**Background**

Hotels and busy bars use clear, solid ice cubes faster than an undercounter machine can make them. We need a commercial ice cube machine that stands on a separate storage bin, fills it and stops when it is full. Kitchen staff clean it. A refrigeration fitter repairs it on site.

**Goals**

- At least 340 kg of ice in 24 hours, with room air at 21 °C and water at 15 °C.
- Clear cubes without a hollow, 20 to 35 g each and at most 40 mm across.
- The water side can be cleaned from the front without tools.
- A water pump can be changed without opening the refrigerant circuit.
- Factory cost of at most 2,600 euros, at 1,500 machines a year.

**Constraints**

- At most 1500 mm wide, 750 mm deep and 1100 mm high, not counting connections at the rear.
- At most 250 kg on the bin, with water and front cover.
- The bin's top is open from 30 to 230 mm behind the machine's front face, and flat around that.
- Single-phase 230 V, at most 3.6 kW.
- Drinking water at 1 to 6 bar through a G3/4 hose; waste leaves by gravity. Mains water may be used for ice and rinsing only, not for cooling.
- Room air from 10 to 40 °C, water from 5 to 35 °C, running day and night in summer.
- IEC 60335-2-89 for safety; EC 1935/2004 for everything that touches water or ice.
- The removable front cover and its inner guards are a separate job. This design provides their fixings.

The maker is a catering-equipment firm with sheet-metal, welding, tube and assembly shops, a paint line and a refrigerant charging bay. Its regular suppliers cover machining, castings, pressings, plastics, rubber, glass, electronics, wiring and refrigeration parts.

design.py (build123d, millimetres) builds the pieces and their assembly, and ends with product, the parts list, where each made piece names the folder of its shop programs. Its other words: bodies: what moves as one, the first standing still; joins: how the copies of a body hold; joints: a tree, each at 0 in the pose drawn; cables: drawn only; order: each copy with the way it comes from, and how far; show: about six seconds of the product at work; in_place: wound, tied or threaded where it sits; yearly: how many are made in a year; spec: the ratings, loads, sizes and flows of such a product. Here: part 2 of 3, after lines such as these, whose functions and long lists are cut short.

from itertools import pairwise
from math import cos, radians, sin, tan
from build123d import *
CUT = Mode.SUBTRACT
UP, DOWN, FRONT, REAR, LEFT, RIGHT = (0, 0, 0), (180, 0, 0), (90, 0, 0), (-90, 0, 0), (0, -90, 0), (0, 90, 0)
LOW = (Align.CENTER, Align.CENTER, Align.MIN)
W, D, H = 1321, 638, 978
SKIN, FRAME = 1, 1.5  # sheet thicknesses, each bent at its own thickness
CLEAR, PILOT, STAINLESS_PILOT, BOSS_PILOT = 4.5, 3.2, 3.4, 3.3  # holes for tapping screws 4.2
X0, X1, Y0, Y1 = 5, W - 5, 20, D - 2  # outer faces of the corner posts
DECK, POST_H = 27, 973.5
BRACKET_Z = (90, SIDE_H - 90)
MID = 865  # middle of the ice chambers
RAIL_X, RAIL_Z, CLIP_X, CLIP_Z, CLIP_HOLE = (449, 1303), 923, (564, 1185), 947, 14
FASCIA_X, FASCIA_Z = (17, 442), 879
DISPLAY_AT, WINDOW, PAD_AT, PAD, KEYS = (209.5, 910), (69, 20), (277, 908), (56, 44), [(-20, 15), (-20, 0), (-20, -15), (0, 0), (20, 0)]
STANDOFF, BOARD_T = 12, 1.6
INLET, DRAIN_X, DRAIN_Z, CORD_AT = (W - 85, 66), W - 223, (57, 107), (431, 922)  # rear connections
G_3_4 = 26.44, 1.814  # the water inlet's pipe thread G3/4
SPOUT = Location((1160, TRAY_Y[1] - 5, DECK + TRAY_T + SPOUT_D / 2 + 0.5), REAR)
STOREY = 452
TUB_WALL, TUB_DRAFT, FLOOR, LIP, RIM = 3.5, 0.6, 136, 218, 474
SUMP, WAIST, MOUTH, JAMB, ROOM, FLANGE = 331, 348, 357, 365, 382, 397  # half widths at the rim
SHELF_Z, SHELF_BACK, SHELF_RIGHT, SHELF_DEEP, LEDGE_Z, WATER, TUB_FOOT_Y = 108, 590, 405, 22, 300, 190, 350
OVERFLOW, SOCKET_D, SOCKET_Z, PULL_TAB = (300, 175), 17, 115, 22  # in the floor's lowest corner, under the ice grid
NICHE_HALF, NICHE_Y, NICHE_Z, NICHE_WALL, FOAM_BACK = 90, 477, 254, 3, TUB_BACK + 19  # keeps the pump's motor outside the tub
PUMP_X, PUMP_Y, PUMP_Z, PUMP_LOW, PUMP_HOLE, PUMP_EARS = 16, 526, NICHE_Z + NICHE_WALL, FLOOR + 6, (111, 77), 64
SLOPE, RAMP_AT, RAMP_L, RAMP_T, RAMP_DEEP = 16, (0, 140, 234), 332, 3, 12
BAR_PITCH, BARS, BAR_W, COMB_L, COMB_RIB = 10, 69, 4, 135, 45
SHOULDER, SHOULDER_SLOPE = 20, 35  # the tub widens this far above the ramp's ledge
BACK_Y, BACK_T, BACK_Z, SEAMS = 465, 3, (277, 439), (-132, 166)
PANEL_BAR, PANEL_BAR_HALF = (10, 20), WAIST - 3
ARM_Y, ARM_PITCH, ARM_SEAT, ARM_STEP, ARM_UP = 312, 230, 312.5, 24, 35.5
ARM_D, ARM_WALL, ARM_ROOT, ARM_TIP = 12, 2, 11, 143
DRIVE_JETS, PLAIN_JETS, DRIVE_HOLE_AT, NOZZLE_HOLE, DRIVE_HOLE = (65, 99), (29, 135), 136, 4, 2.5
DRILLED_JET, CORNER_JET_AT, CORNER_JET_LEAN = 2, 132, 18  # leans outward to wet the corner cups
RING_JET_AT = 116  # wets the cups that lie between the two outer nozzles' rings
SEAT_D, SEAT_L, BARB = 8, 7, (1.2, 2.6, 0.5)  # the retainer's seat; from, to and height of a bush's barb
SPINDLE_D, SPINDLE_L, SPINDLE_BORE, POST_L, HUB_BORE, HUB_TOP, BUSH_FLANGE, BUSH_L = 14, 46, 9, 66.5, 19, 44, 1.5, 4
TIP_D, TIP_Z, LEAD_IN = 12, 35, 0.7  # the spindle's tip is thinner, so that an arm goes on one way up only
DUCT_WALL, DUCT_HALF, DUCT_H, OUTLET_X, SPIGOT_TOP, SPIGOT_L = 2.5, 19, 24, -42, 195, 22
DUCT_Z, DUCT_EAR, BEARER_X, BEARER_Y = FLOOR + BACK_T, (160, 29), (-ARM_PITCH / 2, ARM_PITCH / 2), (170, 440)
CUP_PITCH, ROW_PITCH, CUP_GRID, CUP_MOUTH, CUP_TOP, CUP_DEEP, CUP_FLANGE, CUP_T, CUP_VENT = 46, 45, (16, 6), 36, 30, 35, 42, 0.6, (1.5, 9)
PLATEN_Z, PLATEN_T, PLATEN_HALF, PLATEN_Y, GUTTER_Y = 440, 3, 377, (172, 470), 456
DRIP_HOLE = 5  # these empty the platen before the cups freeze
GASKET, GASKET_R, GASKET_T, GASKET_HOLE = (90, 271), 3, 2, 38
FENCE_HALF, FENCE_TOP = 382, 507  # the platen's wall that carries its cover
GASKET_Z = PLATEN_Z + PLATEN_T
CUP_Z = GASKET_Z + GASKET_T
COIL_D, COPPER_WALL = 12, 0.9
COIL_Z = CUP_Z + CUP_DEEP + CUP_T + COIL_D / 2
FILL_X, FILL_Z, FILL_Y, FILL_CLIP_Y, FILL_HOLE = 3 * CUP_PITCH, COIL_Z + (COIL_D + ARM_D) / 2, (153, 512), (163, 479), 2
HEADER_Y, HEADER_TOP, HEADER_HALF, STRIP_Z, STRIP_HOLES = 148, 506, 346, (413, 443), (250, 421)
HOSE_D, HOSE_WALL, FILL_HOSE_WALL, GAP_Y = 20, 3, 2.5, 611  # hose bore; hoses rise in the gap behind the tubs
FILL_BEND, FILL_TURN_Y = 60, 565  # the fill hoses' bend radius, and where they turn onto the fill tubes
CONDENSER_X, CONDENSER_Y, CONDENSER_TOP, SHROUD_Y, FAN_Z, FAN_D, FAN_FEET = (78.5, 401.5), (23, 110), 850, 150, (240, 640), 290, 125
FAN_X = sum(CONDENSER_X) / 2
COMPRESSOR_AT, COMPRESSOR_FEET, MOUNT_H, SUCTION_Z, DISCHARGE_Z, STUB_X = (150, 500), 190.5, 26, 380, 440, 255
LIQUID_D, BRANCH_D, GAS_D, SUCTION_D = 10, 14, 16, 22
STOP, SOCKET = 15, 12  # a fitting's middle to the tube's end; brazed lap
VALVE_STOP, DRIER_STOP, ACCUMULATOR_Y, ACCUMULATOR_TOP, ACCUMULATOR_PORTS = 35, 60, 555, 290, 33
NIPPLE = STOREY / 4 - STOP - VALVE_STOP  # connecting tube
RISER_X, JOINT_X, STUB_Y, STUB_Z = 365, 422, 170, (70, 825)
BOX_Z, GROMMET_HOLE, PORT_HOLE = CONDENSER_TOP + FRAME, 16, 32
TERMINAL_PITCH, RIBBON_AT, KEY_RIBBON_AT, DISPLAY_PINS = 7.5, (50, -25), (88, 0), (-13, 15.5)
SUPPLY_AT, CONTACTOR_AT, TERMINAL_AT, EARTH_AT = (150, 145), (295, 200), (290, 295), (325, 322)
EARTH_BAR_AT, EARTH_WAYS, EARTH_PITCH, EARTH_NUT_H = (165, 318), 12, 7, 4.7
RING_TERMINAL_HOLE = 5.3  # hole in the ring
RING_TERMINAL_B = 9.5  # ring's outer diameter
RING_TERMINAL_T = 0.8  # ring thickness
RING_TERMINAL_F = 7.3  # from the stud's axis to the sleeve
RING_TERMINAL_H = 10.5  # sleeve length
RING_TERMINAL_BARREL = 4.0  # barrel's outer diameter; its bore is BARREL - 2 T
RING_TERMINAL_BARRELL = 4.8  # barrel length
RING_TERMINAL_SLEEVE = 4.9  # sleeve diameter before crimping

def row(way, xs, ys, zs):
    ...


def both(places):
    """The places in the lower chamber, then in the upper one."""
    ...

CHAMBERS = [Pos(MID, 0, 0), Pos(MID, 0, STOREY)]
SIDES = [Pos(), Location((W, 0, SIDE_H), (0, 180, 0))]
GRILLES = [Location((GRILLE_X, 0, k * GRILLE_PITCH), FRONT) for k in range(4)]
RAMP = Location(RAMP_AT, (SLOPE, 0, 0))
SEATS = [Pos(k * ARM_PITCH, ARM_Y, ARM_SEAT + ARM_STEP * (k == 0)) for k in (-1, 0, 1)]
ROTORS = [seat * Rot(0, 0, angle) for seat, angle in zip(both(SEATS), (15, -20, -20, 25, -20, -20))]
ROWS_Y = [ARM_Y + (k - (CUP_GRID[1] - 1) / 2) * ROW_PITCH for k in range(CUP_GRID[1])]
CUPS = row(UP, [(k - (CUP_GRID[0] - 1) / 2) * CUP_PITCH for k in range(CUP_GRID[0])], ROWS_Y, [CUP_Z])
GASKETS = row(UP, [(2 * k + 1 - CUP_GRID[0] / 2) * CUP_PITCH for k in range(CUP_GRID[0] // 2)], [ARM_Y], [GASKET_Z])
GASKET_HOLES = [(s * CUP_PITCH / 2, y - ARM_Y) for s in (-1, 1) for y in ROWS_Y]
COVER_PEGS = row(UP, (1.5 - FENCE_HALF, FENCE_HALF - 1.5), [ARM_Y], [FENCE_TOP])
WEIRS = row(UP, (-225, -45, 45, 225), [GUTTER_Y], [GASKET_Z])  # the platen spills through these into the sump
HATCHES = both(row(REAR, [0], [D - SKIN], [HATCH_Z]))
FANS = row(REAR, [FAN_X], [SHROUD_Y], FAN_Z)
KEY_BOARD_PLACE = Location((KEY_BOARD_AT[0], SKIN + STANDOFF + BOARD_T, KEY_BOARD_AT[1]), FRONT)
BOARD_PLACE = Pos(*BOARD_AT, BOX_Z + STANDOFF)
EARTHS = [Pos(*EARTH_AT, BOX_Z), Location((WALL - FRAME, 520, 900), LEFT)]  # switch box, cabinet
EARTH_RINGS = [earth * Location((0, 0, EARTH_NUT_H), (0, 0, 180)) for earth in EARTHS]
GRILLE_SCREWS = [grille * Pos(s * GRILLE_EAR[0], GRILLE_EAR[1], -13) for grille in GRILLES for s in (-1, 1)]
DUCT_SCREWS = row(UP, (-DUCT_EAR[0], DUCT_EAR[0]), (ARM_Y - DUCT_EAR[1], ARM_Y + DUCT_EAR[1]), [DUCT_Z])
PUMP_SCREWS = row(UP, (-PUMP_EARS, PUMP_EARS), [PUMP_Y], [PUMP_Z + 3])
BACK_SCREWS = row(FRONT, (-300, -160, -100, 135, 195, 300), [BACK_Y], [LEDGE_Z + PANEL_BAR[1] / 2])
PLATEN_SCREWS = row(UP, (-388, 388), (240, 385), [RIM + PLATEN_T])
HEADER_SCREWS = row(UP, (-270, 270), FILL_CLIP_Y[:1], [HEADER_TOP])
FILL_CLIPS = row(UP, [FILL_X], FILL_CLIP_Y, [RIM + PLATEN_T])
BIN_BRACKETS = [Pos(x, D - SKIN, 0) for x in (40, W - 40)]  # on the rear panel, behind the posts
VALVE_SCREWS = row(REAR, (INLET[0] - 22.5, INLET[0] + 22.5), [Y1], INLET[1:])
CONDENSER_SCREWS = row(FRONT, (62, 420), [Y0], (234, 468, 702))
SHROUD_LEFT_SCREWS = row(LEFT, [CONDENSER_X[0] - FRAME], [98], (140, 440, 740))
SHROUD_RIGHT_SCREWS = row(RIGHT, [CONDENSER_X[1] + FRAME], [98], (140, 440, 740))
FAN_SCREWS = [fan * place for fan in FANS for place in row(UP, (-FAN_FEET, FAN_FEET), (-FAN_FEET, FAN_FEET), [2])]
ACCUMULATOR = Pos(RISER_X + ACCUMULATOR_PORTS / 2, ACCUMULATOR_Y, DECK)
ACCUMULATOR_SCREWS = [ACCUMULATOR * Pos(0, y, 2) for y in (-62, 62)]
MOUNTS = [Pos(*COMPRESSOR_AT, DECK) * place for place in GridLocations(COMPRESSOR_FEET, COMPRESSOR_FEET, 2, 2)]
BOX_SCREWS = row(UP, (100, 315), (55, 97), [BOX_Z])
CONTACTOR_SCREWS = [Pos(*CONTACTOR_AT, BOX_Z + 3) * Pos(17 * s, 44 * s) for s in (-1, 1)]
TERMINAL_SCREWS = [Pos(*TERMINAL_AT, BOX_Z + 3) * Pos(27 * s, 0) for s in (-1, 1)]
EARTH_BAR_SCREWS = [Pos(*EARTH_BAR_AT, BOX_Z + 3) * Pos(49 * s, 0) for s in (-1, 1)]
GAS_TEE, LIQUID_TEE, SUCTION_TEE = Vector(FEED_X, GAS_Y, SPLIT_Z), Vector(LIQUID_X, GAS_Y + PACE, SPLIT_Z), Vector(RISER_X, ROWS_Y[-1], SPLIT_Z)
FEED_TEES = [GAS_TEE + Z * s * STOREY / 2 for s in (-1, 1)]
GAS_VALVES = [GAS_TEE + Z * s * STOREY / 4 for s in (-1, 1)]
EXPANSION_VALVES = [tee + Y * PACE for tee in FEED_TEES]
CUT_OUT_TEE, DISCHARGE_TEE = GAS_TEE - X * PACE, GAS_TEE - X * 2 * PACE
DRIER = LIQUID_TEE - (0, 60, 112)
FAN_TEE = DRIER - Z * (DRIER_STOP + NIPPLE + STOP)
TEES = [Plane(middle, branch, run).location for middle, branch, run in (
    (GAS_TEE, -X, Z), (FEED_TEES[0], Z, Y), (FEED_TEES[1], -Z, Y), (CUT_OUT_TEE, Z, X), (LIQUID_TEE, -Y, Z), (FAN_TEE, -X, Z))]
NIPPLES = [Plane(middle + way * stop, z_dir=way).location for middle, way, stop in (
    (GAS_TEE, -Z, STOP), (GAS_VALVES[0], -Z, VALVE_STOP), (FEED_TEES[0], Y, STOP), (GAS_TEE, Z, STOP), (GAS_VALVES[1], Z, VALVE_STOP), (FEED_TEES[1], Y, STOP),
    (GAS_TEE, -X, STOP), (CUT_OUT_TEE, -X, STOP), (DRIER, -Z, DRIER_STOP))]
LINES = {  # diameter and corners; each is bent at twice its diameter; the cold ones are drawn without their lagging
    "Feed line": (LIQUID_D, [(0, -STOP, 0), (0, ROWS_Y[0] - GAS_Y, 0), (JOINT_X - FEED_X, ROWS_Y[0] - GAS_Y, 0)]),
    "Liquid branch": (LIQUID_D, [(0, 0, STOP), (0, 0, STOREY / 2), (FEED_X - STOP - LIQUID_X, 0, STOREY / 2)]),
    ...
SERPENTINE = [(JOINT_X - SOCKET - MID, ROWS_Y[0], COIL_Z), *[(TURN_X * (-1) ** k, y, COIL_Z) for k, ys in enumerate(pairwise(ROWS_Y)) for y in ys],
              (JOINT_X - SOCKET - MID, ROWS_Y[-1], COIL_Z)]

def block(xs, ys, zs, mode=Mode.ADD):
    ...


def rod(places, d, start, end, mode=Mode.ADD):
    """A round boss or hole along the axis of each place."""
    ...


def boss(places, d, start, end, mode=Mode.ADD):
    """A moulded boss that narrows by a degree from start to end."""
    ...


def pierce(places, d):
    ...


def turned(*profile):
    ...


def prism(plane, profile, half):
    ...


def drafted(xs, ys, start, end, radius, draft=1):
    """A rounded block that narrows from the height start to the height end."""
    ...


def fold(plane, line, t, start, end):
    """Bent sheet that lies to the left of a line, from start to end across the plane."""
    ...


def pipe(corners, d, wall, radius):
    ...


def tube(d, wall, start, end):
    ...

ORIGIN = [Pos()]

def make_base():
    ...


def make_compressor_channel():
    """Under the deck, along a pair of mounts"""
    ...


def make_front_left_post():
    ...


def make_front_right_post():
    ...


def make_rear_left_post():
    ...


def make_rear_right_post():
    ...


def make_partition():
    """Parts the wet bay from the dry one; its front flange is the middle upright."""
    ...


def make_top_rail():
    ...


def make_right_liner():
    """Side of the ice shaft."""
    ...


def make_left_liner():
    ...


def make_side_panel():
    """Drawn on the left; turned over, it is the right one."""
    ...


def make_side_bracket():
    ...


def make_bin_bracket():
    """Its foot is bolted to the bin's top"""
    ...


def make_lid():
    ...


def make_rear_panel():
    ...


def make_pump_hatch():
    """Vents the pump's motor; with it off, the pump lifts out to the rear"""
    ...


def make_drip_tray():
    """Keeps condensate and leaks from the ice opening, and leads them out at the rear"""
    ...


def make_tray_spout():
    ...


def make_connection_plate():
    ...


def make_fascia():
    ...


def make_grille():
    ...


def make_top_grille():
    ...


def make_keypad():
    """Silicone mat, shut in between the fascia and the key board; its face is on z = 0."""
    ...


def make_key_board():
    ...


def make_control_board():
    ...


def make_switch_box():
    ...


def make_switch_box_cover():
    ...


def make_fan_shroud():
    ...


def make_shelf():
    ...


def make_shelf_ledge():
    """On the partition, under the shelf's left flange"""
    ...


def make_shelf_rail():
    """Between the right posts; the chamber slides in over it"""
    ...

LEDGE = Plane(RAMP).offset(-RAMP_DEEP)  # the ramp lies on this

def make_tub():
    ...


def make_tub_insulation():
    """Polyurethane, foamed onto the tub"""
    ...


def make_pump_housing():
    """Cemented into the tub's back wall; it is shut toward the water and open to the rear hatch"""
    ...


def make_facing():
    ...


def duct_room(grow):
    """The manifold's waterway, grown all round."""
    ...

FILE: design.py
def make_manifold():
    """Carries the three posts; its floor is cemented on"""
    feed, tops = [Pos(OUTLET_X, ARM_Y)], [seat * Pos(0, 0, -POST_L) for seat in SEATS]
    with BuildPart() as manifold:
        add(duct_room(DUCT_WALL))
        boss(feed, HOSE_D + 1.6, DUCT_Z + DUCT_H, SPIGOT_TOP)
        boss(tops, 23.9, 0, 9)
        add(duct_room(0), mode=CUT)
        boss(feed, HOSE_D - 4, DUCT_Z, SPIGOT_TOP + 1, CUT)
        boss(tops, 19, -5, 10, CUT)
    return manifold.part

def make_manifold_floor():
    width = 2 * (DUCT_HALF + DUCT_WALL)
    with BuildPart() as floor:
        with BuildSketch(Plane.XY.offset(FLOOR)):
            with Locations((0, ARM_Y)):
                Rectangle(2 * ARM_PITCH + width, width)
                with GridLocations(2 * DUCT_EAR[0], 0, 2, 1):
                    RectangleRounded(30, 2 * DUCT_EAR[1] + 16, 5)
        extrude(amount=BACK_T)
        pierce(DUCT_SCREWS, CLEAR)
    return floor.part


def make_ramp_bearer():
    """Straddles the manifold and carries the ramp between the posts; its tooth keeps the ice grid from sliding"""
    tops = [(y, LEDGE.origin.Z + (y - LEDGE.origin.Y) * tan(radians(SLOPE))) for y in BEARER_Y]
    half, catch = DUCT_HALF + DUCT_WALL + 0.2, COMB_RIB - 1.2
    with BuildPart() as bearer:
        add(prism(Plane.YZ, [(BEARER_Y[0], FLOOR), (BEARER_Y[1], FLOOR), *tops[::-1]], BACK_T / 2))
        with Locations(RAMP):
            add(prism(Plane.YZ, [(catch - 11, -RAMP_DEEP - 1), (catch, -RAMP_DEEP - 1), (catch, -4), (catch - 8, -4)], BACK_T / 2))
        block((-BACK_T, BACK_T), (ARM_Y - half, ARM_Y + half), (FLOOR, DUCT_Z + DUCT_H + DUCT_WALL), CUT)
    return bearer.part


def post_bore():
    r, step = SPINDLE_BORE / 2, SPINDLE_L - SEAT_L
    return turned((0, -POST_L), (12, -POST_L), (11.8, -55), (7.8, -28), (7.5, -2.5), (r + 0.4, -2.5), (r, step), (SEAT_D / 2, step), (SEAT_D / 2, SPINDLE_L), (0, SPINDLE_L))


def make_post():
    """The shoulder that carries the arm is on z = 0, and falls away a little for draft."""
    with BuildPart() as post:
        add(turned((0, -POST_L), (14.5, -POST_L), (14.3, -55), (10.3, -28), (10, -0.1), (SPINDLE_D / 2, 0), (SPINDLE_D / 2, TIP_Z - 3), (TIP_D / 2, TIP_Z),
                   (TIP_D / 2, SPINDLE_L - LEAD_IN), (TIP_D / 2 - LEAD_IN, SPINDLE_L), (0, SPINDLE_L)))
        add(post_bore(), mode=CUT)
        rod([Location((0, 0, 26), FRONT)], 7, -10, 10, CUT)  # lets the water into the hub
    return post.part


def hub_bore():
    r = HUB_BORE / 2
    return turned((0, BUSH_FLANGE), (r, BUSH_FLANGE), (r, BUSH_FLANGE + BUSH_L), (r - 0.3, 20), (r, HUB_TOP - BUSH_L), (r, HUB_TOP), (0, HUB_TOP))


def hub_socket():
    r = ARM_D / 2
    return Pos(0, 0, ARM_UP) * Rot(RIGHT) * turned((0, 0), (r - ARM_WALL, 0), (r - ARM_WALL, ARM_ROOT), (r + 0.05, ARM_ROOT), (r + 0.05, 20), (0, 20))


def make_hub():
    with BuildPart() as hub:
        add(turned((0, BUSH_FLANGE), (12.5, BUSH_FLANGE), (12.5, 24), (13.5, 26), (13.5, 42), (12.5, HUB_TOP), (0, HUB_TOP)))
        rod([Location((0, 0, ARM_UP), RIGHT)], ARM_D + 4, -20, 20)
        boss([Location((0, 0, ARM_UP), FRONT)], 12, 10, 18)
        boss([Location((0, 0, ARM_UP), FRONT)], 6, 18, 13, CUT)
        add([hub_bore(), hub_socket(), Rot(0, 0, 180) * hub_socket()], mode=CUT)
        for low in (BUSH_FLANGE + BARB[0], HUB_TOP - BARB[1]):  # windows for the bushes' barbs
            block((-1.7, 1.7), (0, 15), (low - 0.15, low + BARB[1] - BARB[0] + 0.15), CUT)
    return hub.part


def bush(journal):
    bore, seat, top = journal / 2 + 0.2, HUB_BORE / 2 - 0.02, BUSH_FLANGE + BUSH_L
    catch, tip = BUSH_FLANGE + BARB[0], BUSH_FLANGE + BARB[1]
    with BuildPart() as piece:
        add(turned((bore, LEAD_IN), (bore + LEAD_IN, 0), (11, 0), (11, BUSH_FLANGE), (seat, BUSH_FLANGE), (seat, top - 0.6), (seat - 0.3, top), (bore + LEAD_IN, top), (bore, top - LEAD_IN)))
        add(prism(Plane.YZ, [(seat - 0.5, catch), (seat + BARB[2], catch), (seat + BARB[2], catch + 0.3), (seat - 0.2, tip), (seat - 0.5, tip)], 1.5))
    return piece.part


def make_bush():
    return bush(SPINDLE_D)


def make_upper_bush():
    return bush(TIP_D)


def make_retainer():
    """Plugs the spindle and keeps the hub on; its bead snaps under the seat, and pulls out for cleaning."""
    stem, bead = SEAT_D / 2 + 0.1, SEAT_D / 2 + 0.45
    return turned((0, 0), (2, 0), (2.2, -10), (stem - 0.4, -10), (bead, -SEAT_L - 0.8), (bead, -SEAT_L - 0.3), (stem, -SEAT_L), (stem, 0), (14, 0), (13.9, 2.5), (12.5, 4), (0, 4))


def arm_tube(jets):
    """Along +x from the hub's axis."""
    with BuildPart() as arm:
        add(tube(ARM_D, ARM_WALL, ARM_ROOT, ARM_TIP), rotation=RIGHT)
        rod(row(UP, jets, [0], [0]), NOZZLE_HOLE, 0, ARM_D, CUT)
    return arm.part


def make_plain_arm():
    with BuildPart() as arm:
        add(arm_tube(PLAIN_JETS))
        rod([Pos(RING_JET_AT, 0)], DRILLED_JET, 0, ARM_D, CUT)
    return arm.part


def make_drive_arm():
    with BuildPart() as arm:
        add(arm_tube(DRIVE_JETS))
        rod([Location((DRIVE_HOLE_AT, 0, 0), REAR)], DRIVE_HOLE, 0, ARM_D, CUT)  # the jet that turns the arm, clockwise from above
        rod([Location((CORNER_JET_AT, 0, ARM_D / 2), (0, CORNER_JET_LEAN, 0))], DRILLED_JET, -2 * ARM_WALL, 1, CUT)
    return arm.part


def make_end_plug():
    r = ARM_D / 2 - ARM_WALL - 0.05
    return turned((0, 0), (2.2, 0), (2.3, -3), (r - 0.3, -3), (r, -2.5), (r, 0), (ARM_D / 2, 0), (ARM_D / 2 - 0.05, 1.4), (ARM_D / 2 - 0.6, 2), (0, 2))


def make_nozzle():
    r = NOZZLE_HOLE / 2 + 0.1
    return turned((1, -4), (1.7, -4), (r + 0.4, -2.6), (r, -2.2), (r, 0), (3.5, 0), (3.2, 1.4), (1.8, 2.6), (1, 2.6))


RAMP_HALF = (BARS - 1) * BAR_PITCH / 2 + BAR_W / 2

def make_ramp():
    """Its sliding face is on z = 0; the ice grid carries it on to y = 0."""
    half, run = RAMP_HALF, (ARM_Y - RAMP_AT[1]) / cos(radians(SLOPE))
    with BuildPart() as ramp:
        add(drafted((-half, half), (COMB_L, RAMP_L), 0, -RAMP_T, 1))
        for x in (1.5 - half, -ARM_PITCH / 2, ARM_PITCH / 2, half - 1.5):  # ribs
            add(drafted((x - 1.25, x + 1.25), (COMB_L, RAMP_L - 1), -1, -RAMP_DEEP, 0.8))
        for y in (COMB_L + 3, 240, RAMP_L - 2):
            add(drafted((1 - half, half - 1), (y - 1.25, y + 1.25), 0, -RAMP_DEEP, 0.8))
        for k, d in ((-1, 28), (0, 33), (1, 28)):
            with BuildPart(mode=Mode.PRIVATE) as fin:  # keeps cubes from lodging behind the post
                add(drafted((k * ARM_PITCH - 1.6, k * ARM_PITCH + 1.6), (run + 18, RAMP_L - 1), 0, 40, 1, 0.6))
                split(bisect_by=Plane(Location((0, RAMP_L, 0.5), (-SLOPE, 0, 0))), keep=Keep.BOTTOM)
                split(bisect_by=Plane(Location((0, run + 18, 0), (90 - SLOPE, 0, 0))), keep=Keep.BOTTOM)
            add(fin.part)
            boss([Pos(k * ARM_PITCH, run, 0)], d, -RAMP_DEEP, 0, CUT)
    return ramp.part


def make_ice_grid():
    """Water falls between its bars. It lifts out by hand, and opens the sump and the overflow pipe."""
    with BuildPart() as grid:
        with GridLocations(BAR_PITCH, 0, BARS, 1):
            add(drafted((-BAR_W / 2, BAR_W / 2), (0, COMB_L - 0.5), 0, -RAMP_DEEP, 0))
        for y, half in ((COMB_RIB, 1.25), (COMB_L - 3, 1.75)):
            add(drafted((1 - RAMP_HALF, RAMP_HALF - 1), (y - half, y + half), 0, -RAMP_DEEP, 0))
    return grid.part

def make_panel_bar():
    """Cemented on the tub's ledges, behind the back panels"""
    with BuildPart() as bar:
        block((-PANEL_BAR_HALF, PANEL_BAR_HALF), (BACK_Y + BACK_T, BACK_Y + BACK_T + PANEL_BAR[0]), (LEDGE_Z, LEDGE_Z + PANEL_BAR[1]))
        rod(BACK_SCREWS, BOSS_PILOT, -14, 0, CUT)
    return bar.part


def back_panel(left, right):
    shoulder = (LEDGE.location * Pos(0, (BACK_Y - RAMP_AT[1]) / cos(radians(SLOPE)), SHOULDER)).position.Z + 5
    rise = (ROOM - WAIST) * tan(radians(SHOULDER_SLOPE))
    edge = [(SUMP - 4, BACK_Z[0]), (SUMP - 4, LEDGE_Z + 3), (WAIST - 4, LEDGE_Z + 3), (WAIST - 4, shoulder), (ROOM - 3, shoulder + rise), (ROOM - 3, BACK_Z[1])]
    with BuildPart() as panel:
        with BuildSketch(Plane.XZ.offset(-BACK_Y - BACK_T)):
            Polygon(*edge, *[(-x, z) for x, z in edge[::-1]], align=None)
            with Locations((left, 0)):
                Rectangle(right - left, H, align=Align.MIN, mode=Mode.INTERSECT)
        extrude(amount=BACK_T)
        pierce(BACK_SCREWS, CLEAR)
    return panel.part


def make_left_back_panel():
    return back_panel(-ROOM, SEAMS[0] - 1.5)


def make_middle_back_panel():
    return back_panel(SEAMS[0] + 1.5, SEAMS[1] - 0.75)


def make_right_back_panel():
    return back_panel(SEAMS[1] + 0.75, ROOM)


def make_overflow_pipe():
    """Sets the sump's level; two beads seal it in its socket, and it pulls out by its tab to drain the sump"""
    r, bore, top = SOCKET_D / 2 + 0.04, 7.1, WATER - SOCKET_Z
    beads = [point for z in (3, 8) for point in ((r, z - 1.5), (r + 0.4, z - 0.3), (r + 0.4, z + 0.3), (r, z + 1.5))]
    with BuildPart() as overflow:
        add(turned((bore, 0), (r, 0), *beads, (r, 13), (10, 16), (10, top + PULL_TAB), (bore, top + PULL_TAB)))
        block((-10, 10), (-10, 3), (top, top + PULL_TAB), CUT)
    return overflow.part


def platen_room(grow):
    inset = PLATEN_T - grow
    return drafted((inset - PLATEN_HALF, PLATEN_HALF - inset), (PLATEN_Y[0] + inset, PLATEN_Y[1] - inset), RIM + PLATEN_T, PLATEN_Z + inset, 4 + grow)


def make_platen():
    """The tray that holds the cups and, at harvest, the warming water round them; its flange roofs the back of the tub"""
    top = RIM + PLATEN_T
    with BuildPart() as fence:
        add(drafted((-FENCE_HALF, FENCE_HALF), PLATEN_Y, top, FENCE_TOP, 7, TUB_DRAFT))
        add(drafted((PLATEN_T - FENCE_HALF - 0.3, FENCE_HALF - PLATEN_T + 0.3), (PLATEN_Y[0] + 2.2, PLATEN_Y[1] - 2.2), FENCE_TOP, top, 4, TUB_DRAFT), mode=CUT)
        add(drafted((FILL_X - 7, FILL_X + 7), FILL_Y, FENCE_TOP, FILL_Z - ARM_D / 2 - 0.5, 0), mode=CUT)
        for y in (ROWS_Y[0], ROWS_Y[-1]):
            add(drafted((-FLANGE, -PLATEN_HALF), (y - 8, y + 8), FENCE_TOP, COIL_Z - COIL_D / 2 - 2, 0), mode=CUT)
        boss(COVER_PEGS, 5.5, top - FENCE_TOP, 5)
    with BuildPart() as platen:
        add(platen_room(PLATEN_T))
        add(drafted((1.5 - FLANGE, FLANGE - 1.5), (PLATEN_Y[0] - 2, FOAM_BACK + 1), top, RIM, 4))
        add(drafted((10 - HEADER_HALF, HEADER_HALF - 10), (HEADER_Y + 6, PLATEN_Y[0]), top, RIM, 4))
        boss(FILL_CLIPS, 9, -1, -12)
        boss(HEADER_SCREWS, 10.5, top - HEADER_TOP - 1, -SKIN)
        add(platen_room(0), mode=CUT)
        add(fence.part)
        with GridLocations(2 * CUP_PITCH, 0, CUP_GRID[0] // 2 - 1, 1):  # ribs, which stop short of the gutter
            add(drafted((-0.8, 0.8), (PLATEN_Y[0] + 2, GUTTER_Y - 10), GASKET_Z, GASKET_Z + 18, 0, TUB_DRAFT))
        boss(WEIRS, 15, 0, RIM - GASKET_Z - 4)
        boss(WEIRS, 11, -PLATEN_T, RIM - GASKET_Z, CUT)
        rod(CUPS, CUP_MOUTH + 3, PLATEN_Z - CUP_Z, 0, CUT)
        rod(row(UP, (-315, -135, 135, 315), [GUTTER_Y], [PLATEN_Z]), DRIP_HOLE, 0, PLATEN_T, CUT)
        pierce(PLATEN_SCREWS, CLEAR)
        rod(HEADER_SCREWS + FILL_CLIPS, BOSS_PILOT, -16, 0, CUT)
        boss(HEADER_SCREWS, 6, RIM - HEADER_TOP, -15, CUT)
    return platen.part


def make_cup_gasket():
    """Lies between two ribs of the platen, and shears as copper and plastic move against each other"""
    with BuildPart() as gasket:
        with BuildSketch():
            RectangleRounded(*GASKET, GASKET_R)
            with Locations(*GASKET_HOLES):
                Circle(GASKET_HOLE / 2, mode=CUT)
        extrude(amount=GASKET_T)
    return gasket.part


def make_evaporator_cover():
    """Keeps drips and dust out of the platen; it lifts off two pegs and slides out to the right"""
    with BuildPart() as cover:
        with BuildSketch(Plane.XY.offset(FENCE_TOP)), Locations((0, sum(PLATEN_Y) / 2)):
            RectangleRounded(2 * FENCE_HALF + 14, PLATEN_Y[1] - PLATEN_Y[0] + 4, 6)
        extrude(amount=BACK_T)
        rod(COVER_PEGS, 7, 0, BACK_T, CUT)
    return cover.part


def cup_profile(grow):
    """The cup's inside, grown by so much, from the axis over the top to the flange."""
    with BuildLine() as line:
        FilletPolyline((0, CUP_DEEP + grow), (CUP_TOP / 2 + grow, CUP_DEEP + grow), (CUP_MOUTH / 2 + grow, grow), (CUP_FLANGE / 2, grow), radius=[2.5 + grow, 2.4 - grow])
    return line.wire()


def make_cup():
    with BuildPart() as cup:
        with BuildSketch(Plane.XZ):
            with BuildLine():
                add([cup_profile(0), cup_profile(CUP_T)])
                Line((0, CUP_DEEP), (0, CUP_DEEP + CUP_T))
                Line((CUP_FLANGE / 2, 0), (CUP_FLANGE / 2, CUP_T))
            make_face()
        revolve(axis=Axis.Z)
        pierce([Pos(0, CUP_VENT[1], CUP_DEEP + CUP_T)], CUP_VENT[0])  # lets air in as the cube drops
    return cup.part


def make_serpentine():
    """Left round where it lies on the cups"""
    with BuildPart() as coil:
        with BuildLine() as path:
            starts = [SERPENTINE[0], *[(x - ROW_PITCH / 2 * (-1) ** k, y, z) for k, (x, y, z) in enumerate(SERPENTINE[2:-1:2])]]
            for k, start in enumerate(starts[:-1]):
                run = Line(start, (starts[k + 1][0], *start[1:]))
                TangentArc(run @ 1, starts[k + 1], tangent=run % 1)
            Line(starts[-1], SERPENTINE[-1])
        with BuildSketch(Plane(SERPENTINE[0], z_dir=(1, 0, 0))):
            Circle(COIL_D / 2)
            Circle(COIL_D / 2 - COPPER_WALL, mode=CUT)
        sweep(path=path.wire())
    return coil.part


FILL_HOLES_Y = [(a + b) / 2 for a, b in pairwise(ROWS_Y)]


def make_fill_tube():
    """Floods the platen round the cups and holds the serpentine down"""
    with BuildPart() as fill:
        add(tube(ARM_D, ARM_WALL, *FILL_Y), rotation=REAR)
        rod(row(RIGHT, [0], FILL_HOLES_Y, [0]), FILL_HOLE, -ARM_D, ARM_D, CUT)
    return fill.part


def make_header():
    with BuildPart() as header:
        add(fold(Plane.YZ, [(PLATEN_Y[0] - 1, HEADER_TOP), (HEADER_Y, HEADER_TOP), (HEADER_Y, STRIP_Z[1] - 15)], SKIN, -HEADER_HALF, HEADER_HALF))
        pierce(HEADER_SCREWS, CLEAR)
    return header.part


def make_curtain_strip():
    face = HEADER_Y - SKIN
    with BuildPart() as strip:
        add(fold(Plane.YZ, [(face, STRIP_Z[1]), (face, STRIP_Z[0]), (face + 9, STRIP_Z[0] - 9)], SKIN, -HEADER_HALF, HEADER_HALF))
        pierce(row(FRONT, (-STRIP_HOLES[0], STRIP_HOLES[0]), [face], STRIP_HOLES[1:]), CLEAR)  # the curtain hangs from these
    return strip.part


def make_line(name):
    d, corners = LINES[name]
    return pipe(corners, d, COPPER_WALL, 2 * d)


def make_nipple():
    return tube(LIQUID_D, COPPER_WALL, 0, NIPPLE)


# Bought pieces, by their outsides
def screw(d, length, head, high, point):
    with BuildPart() as piece:
        add(turned((0, -length), (d / 2 - point / 2, -length), (d / 2, point - length), (d / 2, 0), (head / 2, 0), (head / 2, high / 2), (0.32 * head, high), (0, high)))
        with Locations((0, 0, high)), PolarLocations(0, 2, angular_range=180):
            Box(head / 2, head / 8, high, mode=CUT)
    return piece.part


def hexagon(flats, start, end, bore):
    with BuildPart() as piece:
        with BuildSketch(Plane.XY.offset(start)):
            RegularPolygon(flats / 2, 6, major_radius=False)
            if bore:
                Circle(bore / 2, mode=CUT)
        extrude(amount=end - start)
    return piece.part


def lock_nut(d, flats, high, collar):
    with BuildPart() as nut:
        add([hexagon(flats, 0, high, d), turned((d / 2, high), (0.47 * flats, high), (0.4 * flats, high + collar), (d / 2, high + collar))])
    return nut.part


def make_bolt():
    with BuildPart() as bolt:
        add(hexagon(13, 0, 5.3, 0))
        rod(ORIGIN, 8, -40, 0)
    return bolt.part


def rivet(grip):
    return turned((0, -grip - 3.2), (1.7, -grip - 3.2), (2.3, -grip - 1.2), (2.3, -grip), (1.6, -grip), (1.6, 0), (3.3, 0), (3.3, 0.45), (1, 1.3), (1, 0.4), (0, 0.4))


def grommet(hole):
    r, bore = hole / 2, hole / 2 - 2
    return turned((bore, 2), (r + 1.5, 2), (r + 2, 0), (r, 0), (r, -FRAME), (r + 0.7, -FRAME), (r - 0.6, -FRAME - 5), (bore, -FRAME - 5))


def make_standoff():
    with BuildPart() as standoff:
        rod(ORIGIN, 6.5, 0, STANDOFF)
        chamfer(standoff.edges().filter_by(GeomType.CIRCLE), 0.44)
        add(hexagon(5.5, 0, STANDOFF, 3), rotation=(0, 0, 30), mode=Mode.INTERSECT)
    return standoff.part


def make_panel_catch():
    with BuildPart() as catch:
        Box(18, 18, 1.5, align=LOW)
        half = CLIP_HOLE / 2 - 0.1
        add(prism(Plane.XZ, [(s * x, z) for s in (1, -1) for x, z in [(half, 0), (half, -FRAME), (half + 0.6, -FRAME), (half - 0.4, -9)][::s]], half))
        Box(11, 11, 20, mode=CUT)
        with Locations((0, 3.2, -2), (0, -3.2, -2)):
            Box(11, 1.2, 5)
    return catch.part


def hose_clip(d):
    with BuildPart() as clip:
        add(tube(d + 1.4, 0.7, -4.5, 4.5))
        block((d / 2 + 0.3, d / 2 + 7), (-6, 6), (-4.5, 4.5))
    return clip.part


def fitting(ports, body=(), stop=STOP):
    """Brazing sockets, each by its way and tube, round a body."""
    with BuildPart() as piece:
        for way, d in ports:
            rod([Rot(way)], d + 2, -d / 2 - 1, stop + SOCKET)
        for solid in body:
            add(solid)
        for way, d in ports:
            rod([Rot(way)], d - 2, -d / 2 + 1, stop, CUT)
            rod([Rot(way)], d + 0.1, stop, stop + SOCKET, CUT)
    return piece.part


def make_expansion_valve():
    return fitting([(FRONT, LIQUID_D), (DOWN, LIQUID_D)], [turned((0, -12), (11, -12), (11, 24), (22, 27), (22, 33), (0, 37))])


def make_hot_gas_valve():
    return fitting([(LEFT, LIQUID_D), (RIGHT, LIQUID_D)], [turned((0, -12), (16, -12), (16, 14), (8, 14), (8, 20), (22, 20), (22, 66), (0, 66))], VALVE_STOP)


def make_drier():
    return fitting([(UP, LIQUID_D), (DOWN, LIQUID_D)], [turned((0, -52), (12, -52), (29, -38), (29, 38), (12, 52), (0, 52))], DRIER_STOP)


def make_pressure_switch():
    return turned((0, STOP), (LIQUID_D / 2, STOP), (LIQUID_D / 2, 45), (14, 45), (14, 75), (0, 75))


def make_accumulator():
    top, ports = ACCUMULATOR_TOP - DECK, row(UP, (-ACCUMULATOR_PORTS / 2, ACCUMULATOR_PORTS / 2), [0], [0])
    with BuildPart() as vessel:
        add(turned((0, 0), (35, 0), (50, 20), (50, top - 25), (35, top - 5), (0, top - 5)))
        block((-15, 15), (-70, 70), (0, 2))
        rod(ports, SUCTION_D + 3, top - 10, top + SOCKET)
        rod(ORIGIN, 94, 25, top - 30, CUT)
        rod(ports, SUCTION_D - 2, 30, top, CUT)
        rod(ports, SUCTION_D + 0.1, top, top + SOCKET, CUT)
        pierce([ACCUMULATOR.inverse() * place for place in ACCUMULATOR_SCREWS], CLEAR)
    return vessel.part


def make_compressor():
    stop, foot = STUB_X - COMPRESSOR_AT[0], COMPRESSOR_FEET / 2 + 20
    with BuildPart() as compressor:
        add(turned((0, 12), (80, 12), (93, 25), (93, 430), (70, 452), (0, 460)))
        block((-foot, foot), (-foot, foot), (14, 18))
        block((-45, 45), (-135, -80), (250, 350))  # terminal box with the run capacitor
        rod([Location((0, 0, 300), REAR)], 9, 80, 120)  # access valve, to evacuate and charge
        with GridLocations(COMPRESSOR_FEET, COMPRESSOR_FEET, 2, 2):
            Cylinder(10, 40, align=LOW, mode=CUT)
        for z, d in ((SUCTION_Z, SUCTION_D), (DISCHARGE_Z, GAS_D)):
            rod([Location((0, 0, z - DECK), RIGHT)], d + 4, 80, stop + SOCKET)
            rod([Location((0, 0, z - DECK), RIGHT)], d + 0.1, stop, stop + SOCKET, CUT)
    return compressor.part


def make_mount():
    return turned((4.25, 0), (18, 0), (16, 14), (10, 14), (10, 18), (14, 18), (14, MOUNT_H), (4.25, MOUNT_H))


def make_condenser():
    (left, right), (front, back) = CONDENSER_X, CONDENSER_Y
    with BuildPart() as coil:
        block(CONDENSER_X, CONDENSER_Y, (DECK, CONDENSER_TOP))
        block((50, 435), (Y0 + FRAME, front), (DECK + 10, FASCIA_Z + 6))  # its frame shuts the bay behind the grilles
        block((left + FRAME, right - FRAME), (Y0, back), (DECK + 15, CONDENSER_TOP - 15), CUT)
        with Locations((FAN_X, front + 32, (DECK + CONDENSER_TOP) / 2)), GridLocations(5, 0, 63, 1):
            Box(3, 60, CONDENSER_TOP - DECK - 20)  # fins, drawn coarse
        for z, d in zip(STUB_Z, (LIQUID_D, GAS_D)):
            add(pipe([(right - 1, 70, z), (445, 70, z), (445, STUB_Y, z), (JOINT_X - SOCKET, STUB_Y, z)], d + 2.1, 1, 18))
        pierce(CONDENSER_SCREWS + SHROUD_LEFT_SCREWS + SHROUD_RIGHT_SCREWS, PILOT)
        rod(BOX_SCREWS, PILOT, -12, 0, CUT)
        rod(GRILLE_SCREWS, CLEAR, -13, 0, CUT)
    return coil.part


def make_fan_motor():
    feet = [FANS[0].inverse() * place for place in FAN_SCREWS[:4]]
    with BuildPart() as motor:
        rod(ORIGIN, 90, 5, 60)
        with PolarLocations(0, 4, 45):
            add(prism(Plane.XZ, [(40, 32), (40, 29), (163, 29), (163, 0), (186, 0), (186, 2), (166, 2), (166, 32)], 6))
        for d in range(120, 321, 40):
            add(tube(d, 2, 30, 32))
        rod(ORIGIN, 12.1, 5, 40, CUT)
        pierce(feet, CLEAR)
    return motor.part


def make_fan_impeller():
    with BuildPart() as impeller:
        with PolarLocations(90, 5):
            Box(120, 90, 1.5, rotation=(25, 0, 0))
        rod(ORIGIN, FAN_D, -40, 40, Mode.INTERSECT)
        rod(ORIGIN, 96, 0, 40, CUT)
        rod(ORIGIN, 92, -25, 4.5)
        rod(ORIGIN, 12, 0, 39)
    return impeller.part


def make_pump():
    """Motor in the pump housing, volute in the sump; the flange lies on z = 0 and shuts the hole that the volute went through."""
    low, shaft = PUMP_LOW - PUMP_Z, [Pos(PUMP_X, 0)]
    outlet = [(PUMP_X - 30, 0, low + 15), (OUTLET_X, 0, low + 15), (OUTLET_X, 0, SPIGOT_TOP - PUMP_Z)]
    with BuildPart() as pump:
        with Locations(*shaft):
            add(turned((0, low), (36, low), (36, low + 30), (16, low + 34), (16, 0), (40, 0), (40, 90), (32, 100), (0, 100)))
        block((-PUMP_EARS - 8, PUMP_EARS + 8), (-42, 42), (0, 3))
        rod(shaft, 66, low + 4, low + 26, CUT)
        rod(shaft, 24, low, low + 4, CUT)
        add(pipe(outlet, HOSE_D + 0.6, 2.8, 16))
        rod([Location((PUMP_X, 0, low + 15), LEFT)], HOSE_D - 5, 0, 40, CUT)
        pierce([Pos(0, -PUMP_Y, -PUMP_Z) * place for place in PUMP_SCREWS], CLEAR)
    return pump.part


VALVE_MOUTH = Y1 - FRAME + 18
VALVE_OUTLETS = row(UP, (INLET[0] - 13, INLET[0] + 13), [GAP_Y], [INLET[1] + 22])  # to the lower chamber and to the upper one

def make_inlet_valve():
    x, z, inlet = *INLET, [Location((INLET[0], Y1 - FRAME, INLET[1]), REAR)]
    with BuildPart() as valve:
        block((x - 28, x + 28), (Y1 - FRAME - 2, Y1 - FRAME), (z - 17, z + 17))
        block((x - 26, x + 26), (GAP_Y - 50, GAP_Y + 11), (z - 15, z + 15))
        rod(inlet, G_3_4[0], -20, 18)  # G3/4 male thread
        rod(VALVE_OUTLETS, ARM_D, -10, 18)
        rod(inlet, 18, -28, 18, CUT)
        rod(VALVE_OUTLETS, 8, -24, 18, CUT)
        block((x - 13, x + 13), (GAP_Y - 4, GAP_Y + 4), (z - 4, z + 4), CUT)
        pierce(VALVE_SCREWS, PILOT)
    return valve.part


def make_supply_hose():
    """The valve's mouth is on z = 0; only the union nut and the first length are drawn"""
    thread = G_3_4[0] / 2
    return turned((thread, -12), (16, -12), (16, 4), (9, 4), (9, 35), (5, 35), (5, 0), (thread, 0))


def make_fill_clip():
    up = FILL_Z - FILL_CLIPS[0].position.Z
    with BuildPart() as clip:
        block((-8, 8), (-7, 7), (0, up + 4))
        rod([Location((0, 0, up), FRONT)], ARM_D, -8, 8, CUT)
        rod(ORIGIN, 8.6, 3, up, CUT)
        rod(ORIGIN, CLEAR, 0, 3, CUT)
    return clip.part


def water_hose(corners):
    return pipe(corners, HOSE_D + 2 * HOSE_WALL, HOSE_WALL, 22)


def make_pump_hose():
    ends = [(OUTLET_X, y) for y in (PUMP_Y, ARM_Y)]
    return water_hose([(*ends[0], SPIGOT_TOP - SPIGOT_L), *[(*end, SPIGOT_TOP + 22) for end in ends], (*ends[1], SPIGOT_TOP - SPIGOT_L)])


def drain_hose(k, *corners):
    """Down from the k-th tub's spigot, with a fall to the rear, and out."""
    x, y, z = MID + OVERFLOW[0], OVERFLOW[1], SHELF_Z + k * STOREY
    return water_hose([(x, y, z + 14), (x, y, z - 23), *corners, (DRAIN_X, D + 25, DRAIN_Z[k])])


def make_lower_drain_hose():
    return drain_hose(0, (DRAIN_X, SHELF_BACK, DRAIN_Z[0]))

def make_upper_drain_hose():
    return drain_hose(1, (DRAIN_X, GAP_Y, STOREY + SHELF_Z - 29), (DRAIN_X, GAP_Y, DRAIN_Z[1]))


def fill_hose(k):
    start, z = VALVE_OUTLETS[k].position, FILL_Z + k * STOREY
    return pipe([start, (start.X, GAP_Y, z), (MID + FILL_X, FILL_TURN_Y, z), (MID + FILL_X, FILL_Y[1] - 20, z)], ARM_D + 2 * FILL_HOSE_WALL, FILL_HOSE_WALL + 0.25, FILL_BEND)


def make_display():
    """Character display 1602 on its pin header; the frame's face is on z = 0."""
    with BuildPart() as display:
        block((-35.65, 35.65), (-12.15, 12.15), (-7.6, 0))
        block((-40, 40), (-18, 18), (-9.2, -7.6))
        with Locations((*DISPLAY_PINS, -STANDOFF)):
            Box(40.6, 2.5, STANDOFF - 9.2, align=LOW)
        block((-32.25, 32.25), (-8, 8), (-1, 0), CUT)
    return display.part


def make_screen():
    with BuildPart() as screen:
        block((-32.25, 32.25), (-8, 8), (-1, -0.3))
    return screen.part


def make_power_supply():
    with BuildPart() as supply:
        block((-31.25, 17.25), (-25.5, 25.5), (0, 28))
        block((17.25, 31.25), (-25.5, 25.5), (0, 15))
        rod(row(UP, (-19.5, 19.5), [0], [0]), 3, 0, 2.6, CUT)
    return supply.part


def make_contactor():
    with BuildPart() as contactor:
        block((-22.5, 22.5), (-50, 50), (0, 3))
        block((-22.5, 22.5), (-38, 38), (3, 60))
        block((-22.5, 22.5), (-20, 20), (60, 85))
        pierce([Pos(*CONTACTOR_AT, BOX_Z).inverse() * place for place in CONTACTOR_SCREWS], CLEAR)
    return contactor.part


def make_terminal_block():
    with BuildPart() as terminals:
        block((-33, 33), (-12, 12), (0, 3))
        with GridLocations(14, 0, 3, 1):
            Box(13, 24, 22, align=LOW)
        pierce([Pos(*TERMINAL_AT, BOX_Z).inverse() * place for place in TERMINAL_SCREWS], CLEAR)
    return terminals.part


def make_earth_bar():
    with BuildPart() as bar:
        block((-55, 55), (-5, 5), (0, 3))
        Box(EARTH_WAYS * EARTH_PITCH, 10, 12, align=LOW)
        with GridLocations(EARTH_PITCH, 0, EARTH_WAYS, 1):
            Cylinder(2.7, 15, align=LOW)
        pierce([Pos(*EARTH_BAR_AT, BOX_Z).inverse() * place for place in EARTH_BAR_SCREWS], CLEAR)
    return bar.part


def make_ring_terminal_terminal():
    with BuildPart() as terminal:
        with BuildSketch():
            Circle(RING_TERMINAL_B / 2)
            with Locations((RING_TERMINAL_F / 2 - 0.1, 0)):
                Rectangle(RING_TERMINAL_F - 0.2, 0.85 * RING_TERMINAL_BARREL)  # the neck, which runs into the barrel
            Circle(RING_TERMINAL_HOLE / 2, mode=Mode.SUBTRACT)
        extrude(amount=RING_TERMINAL_T)
        with BuildSketch(Plane.YZ.offset(RING_TERMINAL_F - 0.8)):
            with Locations((0, RING_TERMINAL_BARREL / 2)):
                Circle(RING_TERMINAL_BARREL / 2)
                Circle(RING_TERMINAL_BARREL / 2 - RING_TERMINAL_T, mode=Mode.SUBTRACT)
        extrude(amount=RING_TERMINAL_BARRELL)
    return terminal.part


def make_ring_terminal_sleeve():
    with BuildPart() as sleeve:
        with BuildSketch(Plane.YZ.offset(RING_TERMINAL_F)):
            with Locations((0, RING_TERMINAL_BARREL / 2)):
                Circle(RING_TERMINAL_SLEEVE / 2)
                Circle(RING_TERMINAL_BARREL / 2 + 0.03, mode=Mode.SUBTRACT)
        extrude(amount=RING_TERMINAL_H)
        fillet(sleeve.edges().filter_by(GeomType.CIRCLE).group_by(Axis.X)[-1].sort_by(SortBy.RADIUS)[-1], 0.2)
    return sleeve.part


def make_gland():
    with BuildPart() as gland:
        add([hexagon(25, 0, 17, 0), turned((0, -8), (10, -8), (10, 17), (12, 17), (11, 23), (7.5, 27), (0, 27))])
        rod(ORIGIN, 11, -8, 27, CUT)
    return gland.part


def make_tube_probe():
    with BuildPart() as probe:
        add(tube(BRANCH_D + 2, 1, -10, 10))
        rod([Pos(0, 10.5)], 6, -18, 18)
        block((-5, 5), (-10, -3), (-10, 10), CUT)
    return probe.part


def make_bin_probe():
    with BuildPart() as probe:
        block((-6, 6), (-6, 16), (0, 4))
        rod([Location((0, 12, 5), RIGHT)], 6, -18, 18)
        rod(ORIGIN, CLEAR, 0, 4, CUT)
    return probe.part


ARMS = [rotor * Pos(0, 0, ARM_UP) for rotor in ROTORS]
FILL_TUBES = both([Pos(FILL_X, 0, FILL_Z)])
PUMPS = both([Pos(0, PUMP_Y, PUMP_Z)])
TUBE_PROBE = Location(SUCTION_TEE + (0, 0, 100))
GLAND = Location((CORD_AT[0], D - SKIN, CORD_AT[1]), REAR)
FLIP = Rot(180, 0, 0)


def at(places, piece):
    return [place * piece for place in places]


if __name__ == "__main__":
    assembly = Compound(children=[
        Pos() * make_base(),  # Base-1
        *at([Pos(COMPRESSOR_AT[0] + s * COMPRESSOR_FEET / 2, 0) for s in (-1, 1)], make_compressor_channel()),  # Compressor channel
        Pos() * make_front_left_post(),  # Front left post-1
        Pos() * make_front_right_post(),  # Front right post-1
        Pos() * make_rear_left_post(),  # Rear left post-1
        Pos() * make_rear_right_post(),  # Rear right post-1
        Pos() * make_partition(),  # Partition-1
        Pos() * make_top_rail(),  # Top rail-1
        Pos() * make_left_liner(),  # Left liner-1
        Pos() * make_right_liner(),  # Right liner-1
        *at(SIDES, make_side_panel()),  # Side panel
        *at([side * Pos(0, 0, z) for side in SIDES for z in BRACKET_Z], make_side_bracket()),  # Side bracket
        Pos() * make_lid(),  # Lid-1
        Location((0, Y1 + SKIN, 0), FRONT) * make_rear_panel(),  # Rear panel-1
        *at(HATCHES, make_pump_hatch()),  # Pump hatch
        *at(BIN_BRACKETS, make_bin_bracket()),  # Bin bracket
        Pos() * make_connection_plate(),  # Connection plate-1
        Pos() * make_drip_tray(),  # Drip tray-1
        SPOUT * make_tray_spout(),  # Tray spout-1
        Pos() * make_fascia(),  # Fascia-1
        *at(GRILLES[:3], make_grille()),  # Grille
        GRILLES[3] * make_top_grille(),  # Top grille-1
        *at(row(FRONT, CLIP_X, [Y0 - FRAME], [CLIP_Z]), make_panel_catch()),  # Panel catch
        Location((PAD_AT[0], 0, PAD_AT[1]), FRONT) * make_keypad(),  # Keypad-1
        Location((DISPLAY_AT[0], SKIN, DISPLAY_AT[1]), FRONT) * make_display(),  # Display-1
        Location((DISPLAY_AT[0], SKIN, DISPLAY_AT[1]), FRONT) * make_screen(),  # Screen-1
        KEY_BOARD_PLACE * make_key_board(),  # Key board-1
        *at(CHAMBERS, make_shelf_ledge()),  # Shelf ledge
        *at(CHAMBERS, make_shelf_rail()),  # Shelf rail
        *at(CHAMBERS, make_shelf()),  # Shelf
        *at(CHAMBERS, make_tub()),  # Tub
        *at(CHAMBERS, make_tub_insulation()),  # Tub insulation
        *at(CHAMBERS, make_facing()),  # Facing
        *at(CHAMBERS, make_manifold()),  # Manifold
        *at(CHAMBERS, make_manifold_floor()),  # Manifold floor
        *at(both(row(UP, BEARER_X, [0], [0])), make_ramp_bearer()),  # Ramp bearer
        *at(both([Pos(*OVERFLOW, SOCKET_Z)]), make_overflow_pipe()),  # Overflow pipe
        *at(CHAMBERS, make_pump_housing()),  # Pump housing
        *at(CHAMBERS, make_panel_bar()),  # Panel bar
        *at(PUMPS, make_pump()),  # Pump
        *at(CHAMBERS, make_left_back_panel()),  # Left back panel
        *at(CHAMBERS, make_middle_back_panel()),  # Middle back panel
        *at(CHAMBERS, make_right_back_panel()),  # Right back panel
        *at(both([RAMP]), make_ramp()),  # Ramp
        *at(both([RAMP]), make_ice_grid()),  # Ice grid
        *at(both(SEATS), make_post()),  # Post
        *at(ROTORS, make_hub()),  # Hub
        *at(ROTORS, make_bush()),  # Bush
        *at([rotor * Location((0, 0, HUB_TOP + BUSH_FLANGE), (0, 180, 0)) for rotor in ROTORS], make_upper_bush()),  # Upper bush
        *at(ARMS, make_plain_arm()),  # Plain arm
        *at([arm * Rot(0, 0, 180) for arm in ARMS], make_drive_arm()),  # Drive arm
        *at([arm * Pos(x, 0, ARM_D / 2) for arm in ARMS for x in (*PLAIN_JETS, *[-x for x in DRIVE_JETS])], make_nozzle()),  # Nozzle
        *at([arm * Rot(way) * Pos(0, 0, ARM_TIP) for arm in ARMS for way in (RIGHT, LEFT)] + [fill * Location((0, FILL_Y[0], 0), FRONT) for fill in FILL_TUBES], make_end_plug()),  # End plug
        *at([seat * Pos(0, 0, SPINDLE_L) for seat in both(SEATS)], make_retainer()),  # Retainer
        *at(CHAMBERS, make_platen()),  # Platen
        *at(both(GASKETS), make_cup_gasket()),  # Cup gasket
        *at(both(CUPS), make_cup()),  # Cup
        *at(CHAMBERS, make_serpentine()),  # Serpentine
        *at(CHAMBERS, make_evaporator_cover()),  # Evaporator cover
        *at(CHAMBERS, make_header()),  # Header
        *at(CHAMBERS, make_curtain_strip()),  # Curtain strip
        *at(both(FILL_CLIPS), make_fill_clip()),  # Fill tube clip
        *at(FILL_TUBES, make_fill_tube()),  # Fill tube
        *at(CHAMBERS, make_pump_hose()),  # Pump hose
        Pos() * make_lower_drain_hose(),  # Lower drain hose-1
        Pos() * make_upper_drain_hose(),  # Upper drain hose-1
        Pos() * fill_hose(0),  # Lower fill hose-1
        Pos() * fill_hose(1),  # Upper fill hose-1
        *at(both([*row((0, 0, 180), [OUTLET_X], (PUMP_Y, ARM_Y), [SPIGOT_TOP - 12]), Location((*OVERFLOW, SHELF_Z + 7), (0, 0, 90))]), hose_clip(HOSE_D + 2 * HOSE_WALL)),  # Large hose clip
        *at([*both([Location((FILL_X, FILL_Y[1] - 10, FILL_Z), REAR)]), *[outlet * Location((0, 0, 9), (0, 0, 90)) for outlet in VALVE_OUTLETS]], hose_clip(ARM_D + 2 * FILL_HOSE_WALL)),  # Small hose clip
        Pos() * make_inlet_valve(),  # Inlet valve-1
        Location((INLET[0], VALVE_MOUTH, INLET[1]), REAR) * make_supply_hose(),  # Supply hose-1
        Pos() * make_condenser(),  # Condenser-1
        Pos() * make_fan_shroud(),  # Fan shroud-1
        *at(FANS, make_fan_motor()),  # Fan motor
        *at(FANS, make_fan_impeller()),  # Fan impeller
        Pos(*COMPRESSOR_AT, DECK) * make_compressor(),  # Compressor-1
        *at(MOUNTS, make_mount()),  # Compressor mount
        *at([mount * Pos(0, 0, MOUNT_H) for mount in MOUNTS], make_bolt()),  # Compressor bolt
        *at([mount * Location((0, 0, -2 * FRAME), DOWN) for mount in MOUNTS], lock_nut(8, 13, 6.8, 2.4)),  # Compressor nut
        ACCUMULATOR * make_accumulator(),  # Accumulator-1
        *at(TEES, fitting([(UP, LIQUID_D), (DOWN, LIQUID_D), (RIGHT, LIQUID_D)])),  # Tee
        Location(DISCHARGE_TEE) * fitting([(UP, GAS_D), (DOWN, GAS_D), (RIGHT, LIQUID_D)]),  # Discharge tee-1
        Location(SUCTION_TEE) * fitting([(UP, BRANCH_D), (DOWN, BRANCH_D), (REAR, SUCTION_D)]),  # Suction tee-1
        *at([Location(valve, RIGHT) for valve in EXPANSION_VALVES], make_expansion_valve()),  # Expansion valve
        *at([Location(valve, RIGHT) for valve in GAS_VALVES], make_hot_gas_valve()),  # Hot gas valve
        Location(DRIER) * make_drier(),  # Drier-1
        Location(CUT_OUT_TEE) * make_pressure_switch(),  # Pressure switch-1
        Location(FAN_TEE, LEFT) * make_pressure_switch(),  # Fan switch-1
        *at(NIPPLES, make_nipple()),  # Nipple
        *at([Location(tee) for tee in FEED_TEES], make_line("Feed line")),  # Feed line
        *at([Location(LIQUID_TEE) * FLIP, Location(LIQUID_TEE)], make_line("Liquid branch")),  # Liquid branch
        *at([Location(SUCTION_TEE) * FLIP, Location(SUCTION_TEE)], make_line("Suction branch")),  # Suction branch
        Pos() * make_line("Drier line"),  # Drier line-1
        Pos() * make_line("Liquid line"),  # Liquid line-1

        Pos() * make_line("Condenser line"),  # Condenser line-1
        Pos() * make_line("Discharge line"),  # Discharge line-1
        Pos() * make_line("Return line"),  # Return line-1
        Pos() * make_line("Suction line"),  # Suction line-1
        Pos() * make_switch_box(),  # Switch box-1
        Pos() * make_switch_box_cover(),  # Switch box cover-1
        BOARD_PLACE * make_control_board(),  # Control board-1
        Pos(*SUPPLY_AT, BOX_Z) * make_power_supply(),  # Power supply-1
        Pos(*CONTACTOR_AT, BOX_Z) * make_contactor(),  # Contactor-1
        Pos(*TERMINAL_AT, BOX_Z) * make_terminal_block(),  # Terminal block-1
        Pos(*EARTH_BAR_AT, BOX_Z) * make_earth_bar(),  # Earth bar-1
        *at([earth * Pos(0, 0, -FRAME) for earth in EARTHS], turned((0, 0), (2.5, 0), (2.5, 14.4), (1.9, 15), (0, 15))),  # Earth stud
        *at(EARTHS, hexagon(8, 0, EARTH_NUT_H, 5)),  # Earth nut
        *at(EARTH_RINGS, make_ring_terminal_terminal()),  # Earth terminal
        *at(EARTH_RINGS, make_ring_terminal_sleeve()),  # Earth terminal sleeve
